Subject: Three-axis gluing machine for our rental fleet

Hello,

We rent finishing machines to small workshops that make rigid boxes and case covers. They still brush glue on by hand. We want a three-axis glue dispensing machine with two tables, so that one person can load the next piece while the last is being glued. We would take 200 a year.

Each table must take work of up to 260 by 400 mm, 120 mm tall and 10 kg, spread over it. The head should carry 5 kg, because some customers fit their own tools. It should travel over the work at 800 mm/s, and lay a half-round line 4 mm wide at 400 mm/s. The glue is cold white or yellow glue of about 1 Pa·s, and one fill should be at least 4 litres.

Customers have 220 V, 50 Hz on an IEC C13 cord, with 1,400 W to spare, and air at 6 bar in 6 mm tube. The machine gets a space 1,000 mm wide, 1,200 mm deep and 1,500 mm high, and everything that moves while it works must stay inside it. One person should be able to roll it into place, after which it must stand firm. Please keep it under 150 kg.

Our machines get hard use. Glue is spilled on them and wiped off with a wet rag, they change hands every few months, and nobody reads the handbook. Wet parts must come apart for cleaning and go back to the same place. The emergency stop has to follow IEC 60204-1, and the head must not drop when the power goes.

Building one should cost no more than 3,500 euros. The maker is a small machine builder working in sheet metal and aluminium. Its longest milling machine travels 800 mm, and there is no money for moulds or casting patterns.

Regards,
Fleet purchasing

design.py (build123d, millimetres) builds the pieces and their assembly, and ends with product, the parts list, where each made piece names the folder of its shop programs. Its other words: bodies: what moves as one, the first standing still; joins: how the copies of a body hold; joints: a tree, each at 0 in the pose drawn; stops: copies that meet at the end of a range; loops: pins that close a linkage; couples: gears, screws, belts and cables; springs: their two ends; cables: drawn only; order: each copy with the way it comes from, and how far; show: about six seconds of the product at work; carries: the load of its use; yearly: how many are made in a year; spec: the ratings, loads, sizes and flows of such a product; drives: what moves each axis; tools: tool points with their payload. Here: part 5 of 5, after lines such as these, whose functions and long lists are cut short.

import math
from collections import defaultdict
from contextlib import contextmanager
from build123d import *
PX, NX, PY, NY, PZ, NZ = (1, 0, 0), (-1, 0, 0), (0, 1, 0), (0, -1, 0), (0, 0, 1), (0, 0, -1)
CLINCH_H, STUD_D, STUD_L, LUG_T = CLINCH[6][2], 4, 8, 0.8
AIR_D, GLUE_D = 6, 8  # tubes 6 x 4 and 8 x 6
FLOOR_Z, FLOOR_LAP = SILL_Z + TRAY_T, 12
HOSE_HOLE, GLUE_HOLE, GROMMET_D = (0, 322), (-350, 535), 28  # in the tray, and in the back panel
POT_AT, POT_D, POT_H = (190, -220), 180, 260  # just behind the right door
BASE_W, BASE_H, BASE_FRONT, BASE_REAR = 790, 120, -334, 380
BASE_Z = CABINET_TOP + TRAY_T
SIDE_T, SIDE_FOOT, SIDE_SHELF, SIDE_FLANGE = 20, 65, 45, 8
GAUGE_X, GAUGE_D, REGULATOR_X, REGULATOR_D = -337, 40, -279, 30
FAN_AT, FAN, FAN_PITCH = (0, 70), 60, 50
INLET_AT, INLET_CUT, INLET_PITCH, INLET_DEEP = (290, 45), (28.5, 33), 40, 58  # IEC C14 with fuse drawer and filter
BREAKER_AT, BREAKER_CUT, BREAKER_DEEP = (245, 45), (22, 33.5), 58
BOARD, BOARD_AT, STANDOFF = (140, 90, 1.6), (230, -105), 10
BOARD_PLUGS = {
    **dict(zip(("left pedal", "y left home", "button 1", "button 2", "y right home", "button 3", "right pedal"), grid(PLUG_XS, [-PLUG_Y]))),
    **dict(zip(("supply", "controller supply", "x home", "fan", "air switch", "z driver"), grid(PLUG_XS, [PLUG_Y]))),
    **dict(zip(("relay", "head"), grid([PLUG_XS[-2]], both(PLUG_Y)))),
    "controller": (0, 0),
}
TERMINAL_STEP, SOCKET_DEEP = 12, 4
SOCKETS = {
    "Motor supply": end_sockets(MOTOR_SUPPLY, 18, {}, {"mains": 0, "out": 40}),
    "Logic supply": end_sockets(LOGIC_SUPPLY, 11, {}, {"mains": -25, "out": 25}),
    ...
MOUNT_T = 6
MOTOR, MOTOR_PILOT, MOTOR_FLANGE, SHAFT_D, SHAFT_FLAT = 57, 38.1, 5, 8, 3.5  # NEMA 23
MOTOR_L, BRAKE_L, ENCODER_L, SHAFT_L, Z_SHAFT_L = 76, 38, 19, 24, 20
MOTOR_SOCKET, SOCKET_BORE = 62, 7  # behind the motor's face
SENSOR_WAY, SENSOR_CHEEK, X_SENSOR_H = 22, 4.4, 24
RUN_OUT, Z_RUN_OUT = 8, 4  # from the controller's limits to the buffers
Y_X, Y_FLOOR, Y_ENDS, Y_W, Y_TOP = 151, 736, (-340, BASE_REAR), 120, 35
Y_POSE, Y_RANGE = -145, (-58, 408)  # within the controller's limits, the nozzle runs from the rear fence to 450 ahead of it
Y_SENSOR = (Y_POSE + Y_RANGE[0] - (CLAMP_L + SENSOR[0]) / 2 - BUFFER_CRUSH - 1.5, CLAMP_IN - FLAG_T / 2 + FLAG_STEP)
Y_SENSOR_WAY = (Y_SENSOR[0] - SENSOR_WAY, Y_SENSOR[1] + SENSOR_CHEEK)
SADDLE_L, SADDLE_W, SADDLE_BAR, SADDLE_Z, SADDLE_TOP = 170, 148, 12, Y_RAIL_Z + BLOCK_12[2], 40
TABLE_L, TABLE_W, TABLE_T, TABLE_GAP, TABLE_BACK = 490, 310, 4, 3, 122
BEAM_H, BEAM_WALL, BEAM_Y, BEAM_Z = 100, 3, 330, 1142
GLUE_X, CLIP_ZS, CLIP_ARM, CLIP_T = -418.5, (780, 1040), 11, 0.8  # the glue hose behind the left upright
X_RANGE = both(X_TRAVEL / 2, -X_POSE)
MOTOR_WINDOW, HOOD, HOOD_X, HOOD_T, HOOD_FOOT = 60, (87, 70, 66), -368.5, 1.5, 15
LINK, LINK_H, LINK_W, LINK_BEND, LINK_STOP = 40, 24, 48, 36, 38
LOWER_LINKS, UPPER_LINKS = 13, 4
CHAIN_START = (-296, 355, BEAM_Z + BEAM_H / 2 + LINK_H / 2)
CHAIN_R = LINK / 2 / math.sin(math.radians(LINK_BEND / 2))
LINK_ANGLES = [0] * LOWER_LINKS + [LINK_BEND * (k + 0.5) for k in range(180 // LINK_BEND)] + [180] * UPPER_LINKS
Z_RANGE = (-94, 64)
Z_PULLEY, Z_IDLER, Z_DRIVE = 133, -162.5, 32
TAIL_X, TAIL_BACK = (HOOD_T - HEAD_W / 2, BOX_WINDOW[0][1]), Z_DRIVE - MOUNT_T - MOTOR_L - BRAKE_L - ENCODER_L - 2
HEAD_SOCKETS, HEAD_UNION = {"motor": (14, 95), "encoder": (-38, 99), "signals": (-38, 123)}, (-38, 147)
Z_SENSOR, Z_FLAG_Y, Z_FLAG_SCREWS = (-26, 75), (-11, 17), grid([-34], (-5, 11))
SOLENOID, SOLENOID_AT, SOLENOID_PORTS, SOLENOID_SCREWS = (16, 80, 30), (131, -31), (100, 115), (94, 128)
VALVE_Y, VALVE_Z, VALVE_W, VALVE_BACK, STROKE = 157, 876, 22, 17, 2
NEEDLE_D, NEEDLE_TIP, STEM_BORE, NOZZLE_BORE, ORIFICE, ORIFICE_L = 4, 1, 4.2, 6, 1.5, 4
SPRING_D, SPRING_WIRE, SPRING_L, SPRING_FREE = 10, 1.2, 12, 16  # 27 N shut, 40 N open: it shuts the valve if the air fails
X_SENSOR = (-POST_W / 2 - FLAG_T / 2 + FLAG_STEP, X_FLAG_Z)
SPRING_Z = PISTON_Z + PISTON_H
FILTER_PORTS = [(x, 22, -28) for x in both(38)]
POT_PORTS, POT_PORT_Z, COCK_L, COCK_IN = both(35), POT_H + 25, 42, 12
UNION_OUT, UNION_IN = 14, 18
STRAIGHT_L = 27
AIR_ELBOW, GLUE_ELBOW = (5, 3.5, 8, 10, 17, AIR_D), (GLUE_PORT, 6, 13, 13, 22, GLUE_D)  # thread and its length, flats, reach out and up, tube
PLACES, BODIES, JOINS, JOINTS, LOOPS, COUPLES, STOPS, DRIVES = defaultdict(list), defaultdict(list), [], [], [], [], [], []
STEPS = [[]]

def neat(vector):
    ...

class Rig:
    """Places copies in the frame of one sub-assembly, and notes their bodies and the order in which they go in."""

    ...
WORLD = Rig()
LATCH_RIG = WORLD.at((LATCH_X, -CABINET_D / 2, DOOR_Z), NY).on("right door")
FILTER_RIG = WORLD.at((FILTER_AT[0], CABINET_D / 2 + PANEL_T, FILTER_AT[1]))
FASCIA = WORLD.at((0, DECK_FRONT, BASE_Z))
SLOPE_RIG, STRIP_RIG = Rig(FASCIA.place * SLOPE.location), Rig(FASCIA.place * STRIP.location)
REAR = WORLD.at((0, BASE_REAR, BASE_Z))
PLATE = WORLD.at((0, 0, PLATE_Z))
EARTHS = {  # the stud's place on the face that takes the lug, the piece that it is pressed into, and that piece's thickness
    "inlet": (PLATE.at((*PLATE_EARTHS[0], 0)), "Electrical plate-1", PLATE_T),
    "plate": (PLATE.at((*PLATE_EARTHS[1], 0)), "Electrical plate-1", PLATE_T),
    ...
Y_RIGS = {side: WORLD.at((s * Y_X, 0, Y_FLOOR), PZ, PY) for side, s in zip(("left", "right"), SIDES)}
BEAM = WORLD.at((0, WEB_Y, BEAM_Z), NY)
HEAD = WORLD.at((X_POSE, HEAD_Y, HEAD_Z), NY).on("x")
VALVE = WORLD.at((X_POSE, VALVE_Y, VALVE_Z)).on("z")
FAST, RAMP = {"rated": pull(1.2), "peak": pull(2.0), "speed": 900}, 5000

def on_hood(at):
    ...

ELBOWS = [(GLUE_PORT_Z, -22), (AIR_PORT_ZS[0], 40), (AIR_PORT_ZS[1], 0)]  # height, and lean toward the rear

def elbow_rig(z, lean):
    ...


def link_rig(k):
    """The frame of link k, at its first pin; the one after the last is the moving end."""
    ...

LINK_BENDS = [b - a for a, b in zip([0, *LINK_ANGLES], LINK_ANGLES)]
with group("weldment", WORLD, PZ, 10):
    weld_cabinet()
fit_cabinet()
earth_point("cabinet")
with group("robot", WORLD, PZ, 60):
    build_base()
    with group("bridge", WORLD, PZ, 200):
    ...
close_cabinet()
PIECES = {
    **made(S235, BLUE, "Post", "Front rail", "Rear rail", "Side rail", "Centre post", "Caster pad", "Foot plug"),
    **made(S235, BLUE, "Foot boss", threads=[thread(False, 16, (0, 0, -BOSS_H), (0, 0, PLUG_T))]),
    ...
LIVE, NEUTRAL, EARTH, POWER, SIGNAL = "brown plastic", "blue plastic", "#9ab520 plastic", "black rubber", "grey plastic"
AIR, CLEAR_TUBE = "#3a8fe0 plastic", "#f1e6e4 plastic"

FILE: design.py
def rounded(corners, d, body="frame"):
    """Points and directions along straight runs, joined by bends of a little over three diameters."""
    corners, r = [Vector(c) for c in corners], 3 * d + 0.3
    marks = [(corners[0], corners[1] - corners[0])]
    for a, b, c in zip(corners, corners[1:], corners[2:]):
        u, v = (b - a).normalized(), (c - b).normalized()
        half = math.radians(u.get_angle(v)) / 2
        if half > 0.01:
            middle = b + (v - u).normalized() * r * (1 / math.cos(half) - 1)
            marks += [(b - u * r * math.tan(half), u), *[(middle, u + v)] * (half > 0.4), (b + v * r * math.tan(half), v)]
    marks.append((corners[-1], corners[-1] - corners[-2]))
    return [[body, neat(p), neat(way.normalized())] for (p, way), after in zip(marks, [*marks[1:], None]) if not after or (after[0] - p).length > 0.3]


def cable(d, finish, *corners, then=()):
    return {"d": d, "finish": finish, "through": [*rounded(corners, d), *then]}


def socket(piece, name, copy=0):
    mouth, way = SOCKETS[piece][name]
    return Rig(PLACES[piece][copy]).point(Vector(mouth) - Vector(way) * SOCKET_DEEP)


def board(name):
    return Rig(PLACES["Interface board"][0]).point((*BOARD_PLUGS[name], BOARD[2]))


def back_of(piece, depth, copy=0, x=0):
    return Rig(PLACES[piece][copy]).point((x, 0, -depth))


def lug(name, out=0):
    return EARTHS[name][0].point((12 + out, 0, LUG_T + 2.3))


def lead(piece, depth, copy=0, out=0):
    """The floor of a motor's, brake's or encoder's socket, or a point so far out from it."""
    return Rig(PLACES[piece][copy]).point((SOCKET_DEEP - MOTOR / 2 - out, 0, -depth))


def y_home(side):
    """Up through the hole ahead of the sensor, beside the flag's path, and into its cheek."""
    x, y = Y_SENSOR_WAY
    return [Y_RIGS[side].point(p) for p in ((x, y, -MOUNT_T), (x, y, 9.5), (Y_SENSOR[0] - 3.5, y, 9.5))]


def on_pot(port, up=0):
    """Both tubes unplug at the lid, and the pot lifts out by the right door."""
    return (POT_AT[0] + POT_PORTS[port], POT_AT[1], FLOOR_Z + POT_PORT_Z + COCK_L - COCK_IN + up)


def up_left(x, y, z, *top):
    """Through the left side member, and up the upright's rear cell."""
    return [(-BASE_W / 2 + SIDE_T, y, z), (x, y, z), *top]


# The head's cables lie in two rows beside the glue hose: x in the right upright, z at its foot, z in the beam, x of the turn up to the chain, height in the chain
ROWS = [(418, 675, 1164, -322, -3.3), (412, 684, 1157, -328.5, 3.3)]
LANES = {"air": (351.6, 0), "motor": (358.4, 0), "signals": (351.6, 1), "encoder": (357, 1), "glue": (368, None)}


def up_right(lane):
    """Up the right upright, clear of its bolts, along the beam's rear cell, and up into the chain."""
    y, row = LANES[lane]
    x, foot, top, turn, lift = ROWS[row]
    chain = CHAIN_START[2] + lift
    return [(BASE_W / 2 - SIDE_T, y - 10, foot), (x, y - 10, foot), (x, y - 10, 1108), (x, y, 1134), (x, y, top), (turn, y, top), (turn, y, chain), (CHAIN_START[0], y, chain)]


def through_chain(lane):
    y, row = LANES[lane]
    rigs = [link_rig(k) for k in range(len(LINK_ANGLES) + 1)]
    return [[rig.body, rig.point((LINK / 2, y - CHAIN_START[1], 0 if row is None else ROWS[row][-1])), rig.way(PX)] for rig in rigs]


def to_hood(lane, d, at, plug, turn, back):
    """Through the chain, out past the Z hood's left edge and 4 clear of it, down under the glue hose, and round into a socket."""
    marks, (x, y, z) = through_chain(lane), on_hood(at).point((0, 0, plug))
    start = marks.pop()[1]
    return marks + rounded([start, (turn, *start[1:]), *back, (x, back[-1][1], z), (x, y, z)], d, "x")


def in_head(d, finish, *corners):
    return {"d": d, "finish": finish, "through": rounded([HEAD.point(p) for p in corners], d, "x")}


def from_hood(name, x=0, y=0):
    """Behind one of the Z hood's sockets."""
    return (HEAD_SOCKETS[name][0] + x, HEAD_SOCKETS[name][1] + y, TAIL_BACK - HOOD_T + 16)


def under_motor(depth, out):
    """Below a socket of the Z motor, and its floor."""
    return [(0, Z_PULLEY - MOTOR / 2 + SOCKET_DEEP - y, Z_DRIVE - MOUNT_T - depth) for y in (out, 0)]


def to_valve(elbow, on_head, on_slide):
    """A free loop, which gives as Z runs."""
    rig, (*_, out, up, _) = elbow_rig(*ELBOWS[elbow]), AIR_ELBOW if elbow else GLUE_ELBOW
    end = [["z", rig.point((up + further, 0, out)), rig.way(NX)] for further in (2, -10)]
    return [[body, list(p), neat(Vector(way).normalized())] for body, marks in (("x", on_head), ("z", on_slide)) for p, way in marks] + end


def air_tube(fitting, elbow, on_head, on_slide):
    start = [["x", back_of("Straight fitting", -out, fitting), list(NX)] for out in (13, STRAIGHT_L + 2)]
    return {"d": AIR_D, "finish": CLEAR_TUBE, "through": start + to_valve(elbow, on_head, on_slide)}


GLUE_LOOP = to_valve(0, [((-22, 356, 1337), (-8, -6, 0)), ((-50, 300, 1318), (-4, -8, -4)), ((-92, 222, 1233), (-1, -6, -9)), ((-83, 192, 1182), (4, -3, -9))],
                     [((37, 144, 1045), (6, -1, -8)), ((70, 134, 985), (2, 1, -9))])
CLIP_Y, LEAD_Z = BASE_REAR + CLIP_T + GLUE_D / 2 + 0.2, TAIL_BACK - HOOD_T + UNION_IN

# Supply rails
#   220 V, 6.4 A: inlet with filter and fuse, breaker 10 A in the rear panel, two-pole rocker, terminals, both supplies.
#   Earth: inlet to its own stud on the plate; a wire from the plate to the rear panel, and one to the earth terminals,
#     from which both supplies, the fascia and the cabinet take theirs.
#   48 V, 12.5 A: motor supply, contactor, terminals, four drivers (5.6 A peak each, on 1.5 mm2).
#   24 V, 4.5 A: logic supply, interface board (resettable fuse 1.85 A), which feeds the controller, fan, sensors, safety relay, solenoid and brake.
# Motors and encoders: X, Y left, Y right and Z each have a driver, with a step cable from the controller, a motor cable and an encoder cable.
#   The step cable brings the driver's alarm back, which halts all axes. X's pair rises in the left upright; Z's rises in the right one
#   with the head's signal cable, runs through the beam and the drag chain, and plugs into the Z hood.
# Stop, category 1 of IEC 60204-1: each of the button's two contacts is a channel of the safety relay. Its instant contacts shut the valve and
#   have the controller ramp the axes down (0.18 s and 81 mm from full speed); after 0.3 s its delayed ones drop contactor and brake.
#   It closes again only on the fourth button, and only if the contactor's mirror contact shows that it has opened.
# Board outputs: solenoid, fan and Z brake. The brake lifts only while the Z driver's brake output says that the motor has torque.
# Board inputs: four home sensors, three buttons, two pedals, air switch, safety relay. Pendant and signal sockets go straight to the controller.
# Air: hand valve, filter, union, manifold; from there to the air switch, the solenoid (and on to the valve's two ports), and the regulator
#   with its gauge, which presses the glue pot through a second hand valve. That one vents the pot for refilling.
# Glue keeps out of the base: coupling on the pot, cabinet's back panel, clips behind the left upright, drag chain, valve.
CABLES = [
    cable(GLUE_D, CLEAR_TUBE, on_pot(1), on_pot(1, 65), (GLUE_HOLE[0], 330, GLUE_HOLE[1]), (GLUE_HOLE[0], 418, GLUE_HOLE[1]), (GLUE_HOLE[0], 418, 600), (GLUE_X, CLIP_Y, 730),
          (GLUE_X, CLIP_Y, 1080), (GLUE_X - 3, 430, 1135), (GLUE_X - 3, 430, 1189), (-358, 430, 1189), (-358, LANES["glue"][0], CHAIN_START[2]), (CHAIN_START[0], LANES["glue"][0], CHAIN_START[2]),
          then=through_chain("glue") + GLUE_LOOP),
    cable(AIR_D, AIR, socket("Manifold", "head"), (75, 224, 694), (316, 224, 694), (335, 300, 686), (335, 341.6, 675), *up_right("air"),
          then=to_hood("air", AIR_D, HEAD_UNION, UNION_OUT, -8, [(-24, 372, 1312), (-24, 412, 1305)])),
    cable(6, POWER, socket("Driver", "motor", 3), (-38, 234, 647), (-38, 234, 686), (326, 234, 684), (326, 348.4, 675), *up_right("motor"),
          then=to_hood("motor", 6, HEAD_SOCKETS["motor"], 2, 24, [(-13, 361, 1327), (-4, 386, 1301)])),
    cable(4, SIGNAL, socket("Driver", "encoder", 3), (6, 282, 640), (170, 282, 640), (200, 282, 656), (316, 282, 656), (316, 347, 684), *up_right("encoder"),
          then=to_hood("encoder", 4, HEAD_SOCKETS["encoder"], 2, 25, [(-10, 357, 1324), (-11, 363, 1312), (4, 380, 1264)])),
    cable(5, SIGNAL, board("head"), (274.5, -69, 670), (343, -69, 686), (343, 341.6, 684), *up_right("signals"),
          then=to_hood("signals", 5, HEAD_SOCKETS["signals"], 2, 39, [(-8, 352, 1326), (-19, 362, 1316), (-1, 383, 1291)])),
    in_head(AIR_D, AIR, (*HEAD_UNION, LEAD_Z), (*HEAD_UNION, SOLENOID_AT[1] - SOLENOID[2] / 2)),
    in_head(5, POWER, from_hood("motor"), (14, 95, -80), (14, 89.5, -62), *under_motor(MOTOR_SOCKET, 19)),
    in_head(3, SIGNAL, from_hood("encoder"), (-38, 99, -80), *under_motor(MOTOR_L + BRAKE_L + ENCODER_L / 2, 16)),
    in_head(3, POWER, from_hood("signals", 0, 2), (-38, 125, SOLENOID_AT[1] - SOLENOID[2] / 2)),
    in_head(2, POWER, from_hood("signals", -2, -1), (-40, 122, -69), (-40, 97, -69), *under_motor(MOTOR_L + BRAKE_L / 2, 11.5)),
    in_head(2, SIGNAL, from_hood("signals", 2, -1), (-36, 122, -56), (-36, 97, -56), (-26, 97, -48), (-26, 97, 9.5), (Z_SENSOR[0] - SENSOR_CHEEK, Z_SENSOR[1] + 3.5, 9.5)),
    cable(6, POWER, socket("Driver", "motor", 0), (-302, 212, 647), (-332, 358, 678), *up_left(-405, 358, 678, (-405, 358, BEAM_Z), lead("Stator", MOTOR_SOCKET, 2, 20.5), lead("Stator", MOTOR_SOCKET, 2))),
    cable(4, SIGNAL, socket("Driver", "encoder", 0), (-258, 209, 647), (-274, 351, 682), *up_left(-405, 351, 682, (-405, 351, 1152), (-405, 410, 1152), lead("Encoder", ENCODER_L / 2, 2, 20.5), lead("Encoder", ENCODER_L / 2, 2))),
    cable(3, SIGNAL, board("x home"), (197, -69, 667), (-190, -69, 667), (-190, 343, 690), *up_left(-414, 343, 680, (-414, 339, 1160), (-386, 339, 1160), (-386, 317, BEAM_Z + X_SENSOR[0] + SENSOR_CHEEK))),
    cable(AIR_D, AIR, back_of("Regulator", 51, x=10), (-269, -330, 672), (-4, -330, 674), (-4, 322, 674), (-4, 322, BASE_Z + 2), (-4, 322, 515), on_pot(0, 40), on_pot(0)),
    cable(6, POWER, socket("Driver", "motor", 1), (-214, 212, 647), (-151, 226, 668), lead("Stator", MOTOR_SOCKET)),
    cable(4, SIGNAL, socket("Driver", "encoder", 1), (-170, 206, 647), (-151, 280, 653), (-151, 295, 653), lead("Encoder", ENCODER_L / 2, 0, 11), lead("Encoder", ENCODER_L / 2)),
    cable(6, POWER, socket("Driver", "motor", 2), (-126, 224, 647), (-60, 267, 668), (151, 267, 668), lead("Stator", MOTOR_SOCKET, 1)),
    cable(4, SIGNAL, socket("Driver", "encoder", 2), (-82, 206, 647), (-54, 206, 647), (-54, 274, 647), (151, 274, 650), (151, 295, 653), lead("Encoder", ENCODER_L / 2, 1, 11), lead("Encoder", ENCODER_L / 2, 1)),
    cable(AIR_D, AIR, back_of("Air union", UNION_IN, 1), (-70, 332, 664), (71, 332, 664), (75, 242, 679), socket("Manifold", "in")),
    cable(AIR_D, AIR, socket("Manifold", "regulator"), (75, 206, 687), (75, -359, 691), SLOPE_RIG.point((REGULATOR_X + 32, 0, -32))),
    cable(4, AIR, socket("Manifold", "switch"), (75, 188, 680), (75, 138, 680), (75, 138, 654), socket("Air switch", "air")),
    cable(4, AIR, back_of("Regulator", 51, x=-10), (-289, -334, 676), (-337, -334, 676), back_of("Gauge", 36)),

    cable(2.5, LIVE, back_of("Mains inlet", INLET_DEEP, x=8), (282, 314, 669), (251, 314, 669), back_of("Breaker", BREAKER_DEEP, x=-6)),
    cable(2.5, NEUTRAL, back_of("Mains inlet", INLET_DEEP), (290, 309, 669), (245, 309, 669), back_of("Breaker", BREAKER_DEEP)),
    cable(2.5, EARTH, back_of("Mains inlet", INLET_DEEP, x=-8), (298, 250, 669), (324, 250, 669), (324, 250, 637), lug("inlet")),
    cable(2.5, EARTH, lug("plate"), (274, 265, 637), (274, 269, 678), (205, 300, 682), (205, 377, 682), lug("rear panel")),
    cable(2.5, EARTH, lug("terminals"), lug("terminals", 21), (143, 215, 656), socket("Terminals", "plate")),
    cable(2.5, EARTH, socket("Terminals", "fascia"), (193, -368, 649), (193, -368, 630), lug("fascia")),
    cable(2.5, EARTH, socket("Terminals", "earth"), (183, 93, 656), (108, 93, 656), (108, 329, 658), (0, 329, 656), (0, 329, BASE_Z + 2), (0, 329, 600), (0, 305, 600), (335, 270, 600), lug("cabinet", 23), lug("cabinet")),
    cable(5, POWER, back_of("Breaker", BREAKER_DEEP, x=6), (239, 295, 669), (282, 200, 664), (312, 92, 663), (312, -310, 663), back_of("Rocker body", 22, x=7)),
    cable(5, POWER, back_of("Rocker body", 22, x=-7), (300, -342, 651), (300, -342, 690), (300, 98, 692), (173, 98, 690), (173, 98, 656), socket("Terminals", "mains")),
    cable(6, POWER, socket("Terminals", "motor supply"), (153, 96, 656), (88, 96, 643), (88, -1, 643), (-255, -1, 652), socket("Motor supply", "mains")),
    cable(5, POWER, socket("Terminals", "logic supply"), (163, 106, 656), (157, 84, 664), (157, -19, 664), (-150, -19, 645), socket("Logic supply", "mains")),
    cable(6, POWER, socket("Motor supply", "out"), (-215, -11, 652), (134, 2, 652), (220, 2, 664), socket("Contactor", "in")),
    cable(6, POWER, socket("Contactor", "out"), (220, 258, 664), (177, 258, 664), (193, 195, 656), socket("Terminals", "48 V")),
    cable(5, POWER, socket("Terminals", "x"), (153, 195, 656), (150, 195, 690), (55, 195, 671), (55, 67, 671), (-258, 67, 647), socket("Driver", "supply", 0)),
    cable(5, POWER, socket("Terminals", "y left"), (163, 194, 656), (163, 194, 694), (163, 71, 694), (-170, 71, 694), (-170, 71, 647), socket("Driver", "supply", 1)),
    cable(5, POWER, socket("Terminals", "y right"), (173, 197, 656), (122, 197, 668), (122, 64, 668), (-82, 64, 647), socket("Driver", "supply", 2)),
    cable(5, POWER, socket("Terminals", "z"), (183, 218, 656), (49, 218, 669), (49, 70, 664), (6, 70, 647), socket("Driver", "supply", 3)),
    cable(4, SIGNAL, socket("Controller", "x"), (-35, -12, 644), (-302, -1, 647), socket("Driver", "steps", 0)),
    cable(4, SIGNAL, socket("Controller", "y left"), (-20, -35, 644), (-20, -35, 675), (-214, -35, 675), (-214, 73, 675), (-214, 73, 647), socket("Driver", "steps", 1)),
    cable(4, SIGNAL, socket("Controller", "y right"), (-5, -28, 644), (-101, -28, 662), (-126, 50, 647), socket("Driver", "steps", 2)),
    cable(4, SIGNAL, socket("Controller", "z"), (10, -22, 644), (-21, -22, 638), (-38, 76, 647), socket("Driver", "steps", 3)),
    cable(3, SIGNAL, board("z driver"), (240, -69, 660), (240, 25, 650), (-16, 25, 650), (-16, 50, 640), (-16, 75, 647), socket("Driver", "brake", 3)),
    cable(4, POWER, socket("Logic supply", "out"), (-100, -23, 645), (174, -23, 662), (174, -69, 662), board("supply")),
    cable(4, POWER, board("controller supply"), (186, -69, 663), (186, -173, 663), (95, -173, 644), socket("Controller", "supply")),
    cable(6, SIGNAL, socket("Controller", "board"), (95, -28, 644), (230, -16, 668), (230, -105, 668), board("controller")),
    cable(6, SIGNAL, socket("Controller", "signals"), (60, -30, 644), (60, -30, 682), (-290, -30, 682), (-290, 344, 669), back_of("Signal socket", 12)),
    cable(4, SIGNAL, socket("Controller", "pendant"), (-25, -262, 644), (-327, -272, 653), back_of("Pendant socket", 12)),
    cable(4, POWER, board("relay"), (274.5, -141, 674), (287, -187, 674), socket("Safety relay", "board")),
    cable(4, POWER, socket("Safety relay", "contactor"), (317, -187, 690), (317, -30, 690), (242, 70, 664), socket("Contactor", "coil")),
    cable(4, POWER, socket("Safety relay", "stop"), (317, -263, 677), (345, -290, 677), (345, -341, 683), back_of("Stop body", 44)),
    cable(3, SIGNAL, socket("Safety relay", "reset"), (287, -263, 680), (287, -330, 696), (296, -352, 694), back_of("Button", 32, 3)),
    cable(3, SIGNAL, board("button 1"), (197, -141, 693), (155, -142, 694), (146, -352, 694), back_of("Button", 32)),
    cable(3, SIGNAL, board("button 2"), (208, -141, 662), (196, -349, 691), back_of("Button", 32, 1)),
    cable(3, SIGNAL, board("button 3"), (240, -141, 687), (246, -352, 694), back_of("Button", 32, 2)),
    cable(3, SIGNAL, board("left pedal"), (174, -141, 665), (174, -354, 665), (-196, -355, 651), back_of("Pedal socket", 16)),
    cable(3, SIGNAL, board("y left home"), (186, -141, 658), (186, -287, 658), (186, -287, 715), (-Y_X - Y_SENSOR_WAY[1], -287, 715), (-Y_X - Y_SENSOR_WAY[1], -264, 715), *y_home("left")),
    cable(3, SIGNAL, board("right pedal"), (251.5, -141, 662), (251.5, -300, 662), (251.5, -347, 651), (196, -347, 651), back_of("Pedal socket", 16, 1)),
    cable(3, SIGNAL, board("y right home"), (220, -141, 667), (220, -278, 667), (220, -278, 716), (Y_X - Y_SENSOR_WAY[1], -264, 716), *y_home("right")),
    cable(3, SIGNAL, board("air switch"), (220, -69, 658), (220, 7, 658), (75, 9, 660), (75, 70, 654), socket("Air switch", "contact")),
    cable(3, POWER, board("fan"), (208, -69, 683), (56, -69, 683), (56, 372, 694), back_of("Fan", -7, x=-FAN / 2)),
    cable(AIR_D, AIR, FILTER_RIG.point(FILTER_PORTS[1]), (-55, 413.2, 492), (-55, 413.2, 560), (-70, 420, 610), (-70, 420, 664), back_of("Air union", -UNION_OUT, 1)),
    air_tube(1, 2, [((-108, 266, 1280), (-9, -3, 1)), ((-152, 235, 1249), (0, -4, -9)), ((-130, 215, 1211), (7, -3, -7))], [((48, 162, 1028), (5, -1, -8))]),
    air_tube(0, 1, [((-108, 268, 1270), (-9, -2, 1)), ((-150, 244, 1243), (0, -4, -9)), ((-131, 224, 1202), (7, -3, -7))], [((46, 171, 1024), (5, 0, -8)), ((70, 174, 989), (1, 0, -4))]),
]


def chain_pose(x):
    """The angles of the drag chain's hinges when X has moved by x: its pins lie on two straights and a half circle."""

    def pins(straight):
        def track(s):
            turn = min(max(s - straight, 0) / CHAIN_R, math.pi)
            return (min(s, straight) + CHAIN_R * math.sin(turn) - max(s - straight - math.pi * CHAIN_R, 0), CHAIN_R * (1 - math.cos(turn)))

        runs = [0]
        for _ in LINK_ANGLES:
            runs.append(root(lambda s: math.dist(track(s), track(runs[-1])) - LINK, runs[-1] + LINK - 1, runs[-1] + LINK + 2))
        return [track(s) for s in runs]

    reach = (LOWER_LINKS - UPPER_LINKS) * LINK + x
    found = pins(root(lambda straight: pins(straight)[-1][0] - reach, 0, len(LINK_ANGLES) * LINK))
    angles = [0, *(math.degrees(math.atan2(abs(b[1] - a[1]), b[0] - a[0])) for a, b in zip(found, found[1:]))]
    return {f"link {k + 1}": round(angles[k + 1] - angles[k] - bend, 4) for k, bend in enumerate(LINK_BENDS)}


def root(function, low, high):
    for _ in range(32):
        middle = (low + high) / 2
        low, high = (middle, high) if function(middle) < 0 else (low, middle)
    return middle


def ramp_time(way, length, speed):
    """How long an axis takes for so much of a move that starts and ends at rest."""
    top = min(speed, math.sqrt(length * RAMP))
    ramp = top**2 / (2 * RAMP)
    if way > length - ramp:
        return length / top + top / RAMP - math.sqrt(2 * max(length - way, 0) / RAMP)
    return math.sqrt(2 * way / RAMP) if way < ramp else (way + ramp) / top


def work_cycle():
    """From each end of the bridge in turn: a frame of glue on that side's table, while the other waits to be loaded."""
    show, now = [], {"x": 0, "y left": 0, "y right": 0, "z": 0, "needle": 0}
    speeds, rear, front = {drive["joint"]: drive["speed"] for drive in DRIVES}, Y_RANGE[0] + RUN_OUT + 20, 320

    def go(**to):
        to, start = {k.replace("_", " "): v for k, v in to.items()}, dict(now)
        length, speed = max(((abs(value - start[joint]), speeds[joint]) for joint, value in to.items()), key=lambda move: move[0] / move[1])
        count = max(1, math.ceil(abs(to.get("x", now["x"]) - now["x"]) / (LINK / 3)))
        for k in range(1, count + 1):
            now.update({joint: start[joint] + (value - start[joint]) * k / count for joint, value in to.items()})
            seconds = ramp_time(length * k / count, length, speed) - ramp_time(length * (k - 1) / count, length, speed)
            show.append({"move": {**now, **chain_pose(now["x"])}, "seconds": round(seconds, 3), "steady": count > 1})

    for table, other, first, second in (("y_left", "y_right", X_RANGE[0] + RUN_OUT + 30, -130), ("y_right", "y_left", X_RANGE[1] - RUN_OUT - 15, 25)):
        go(x=first, z=0, **{table: rear, other: 0})
        go(z=Z_RANGE[0] + Z_RUN_OUT)
        go(needle=STROKE)
        go(x=second)
        go(**{table: front})
        go(x=first)
        go(**{table: rear})
        go(needle=0)
        go(z=0)
    go(x=0, y_right=0)
    return show


product = {
    "name": "Twin-table glue dispensing machine",
    "yearly": 200,
    "pieces": PIECES,
    "bodies": {"frame": BODIES["frame"], **BODIES},
    "joins": JOINS,
    "joints": JOINTS,
    "stops": STOPS,
    "loops": LOOPS,
    "couples": COUPLES,
    "drives": DRIVES,
    "tools": [
        {"on": "Nozzle-1", "at": VALVE.point(), "payload_kg": 5},
        *[{"on": f"{side.title()} table-1", "at": rig.point((Y_POSE + TABLE_BACK, 0, SADDLE_TOP + TABLE_T)), "payload_kg": 10} for side, rig in Y_RIGS.items()],
    ],
    "springs": [{"copy": "Valve spring-1", "from": ["needle", VALVE.point((0, 0, SPRING_Z))], "to": ["z", VALVE.point((0, 0, SPRING_Z + SPRING_L))]}],
    "cables": CABLES,
    "order": STEPS[0],
    "show": work_cycle(),
    "carries": [{"on": [f"{side} table-1"], "newtons": 100} for side in ("Left", "Right")],
    "spec": {
        "size": [890, 840, 1350],
        "grams": 135000,
        "volts": 220,
        "watts": 1400,
        # The regulator and the speed set the line's width: under 6 bar, glue of 1 Pa s lays 3 wide at 0.9 m/s, and 10 wide at 0.08 m/s
        "flows": [{"of": "water-based glue", "bar": 6, "in": elbow_rig(*ELBOWS[0]).point((GLUE_ELBOW[4] - 4, 0, GLUE_ELBOW[3])), "out": VALVE.point((0, 0, 1)), "open": {"needle": STROKE}, "shut": {"needle": 0}, "bore": ORIFICE}],
    },
}
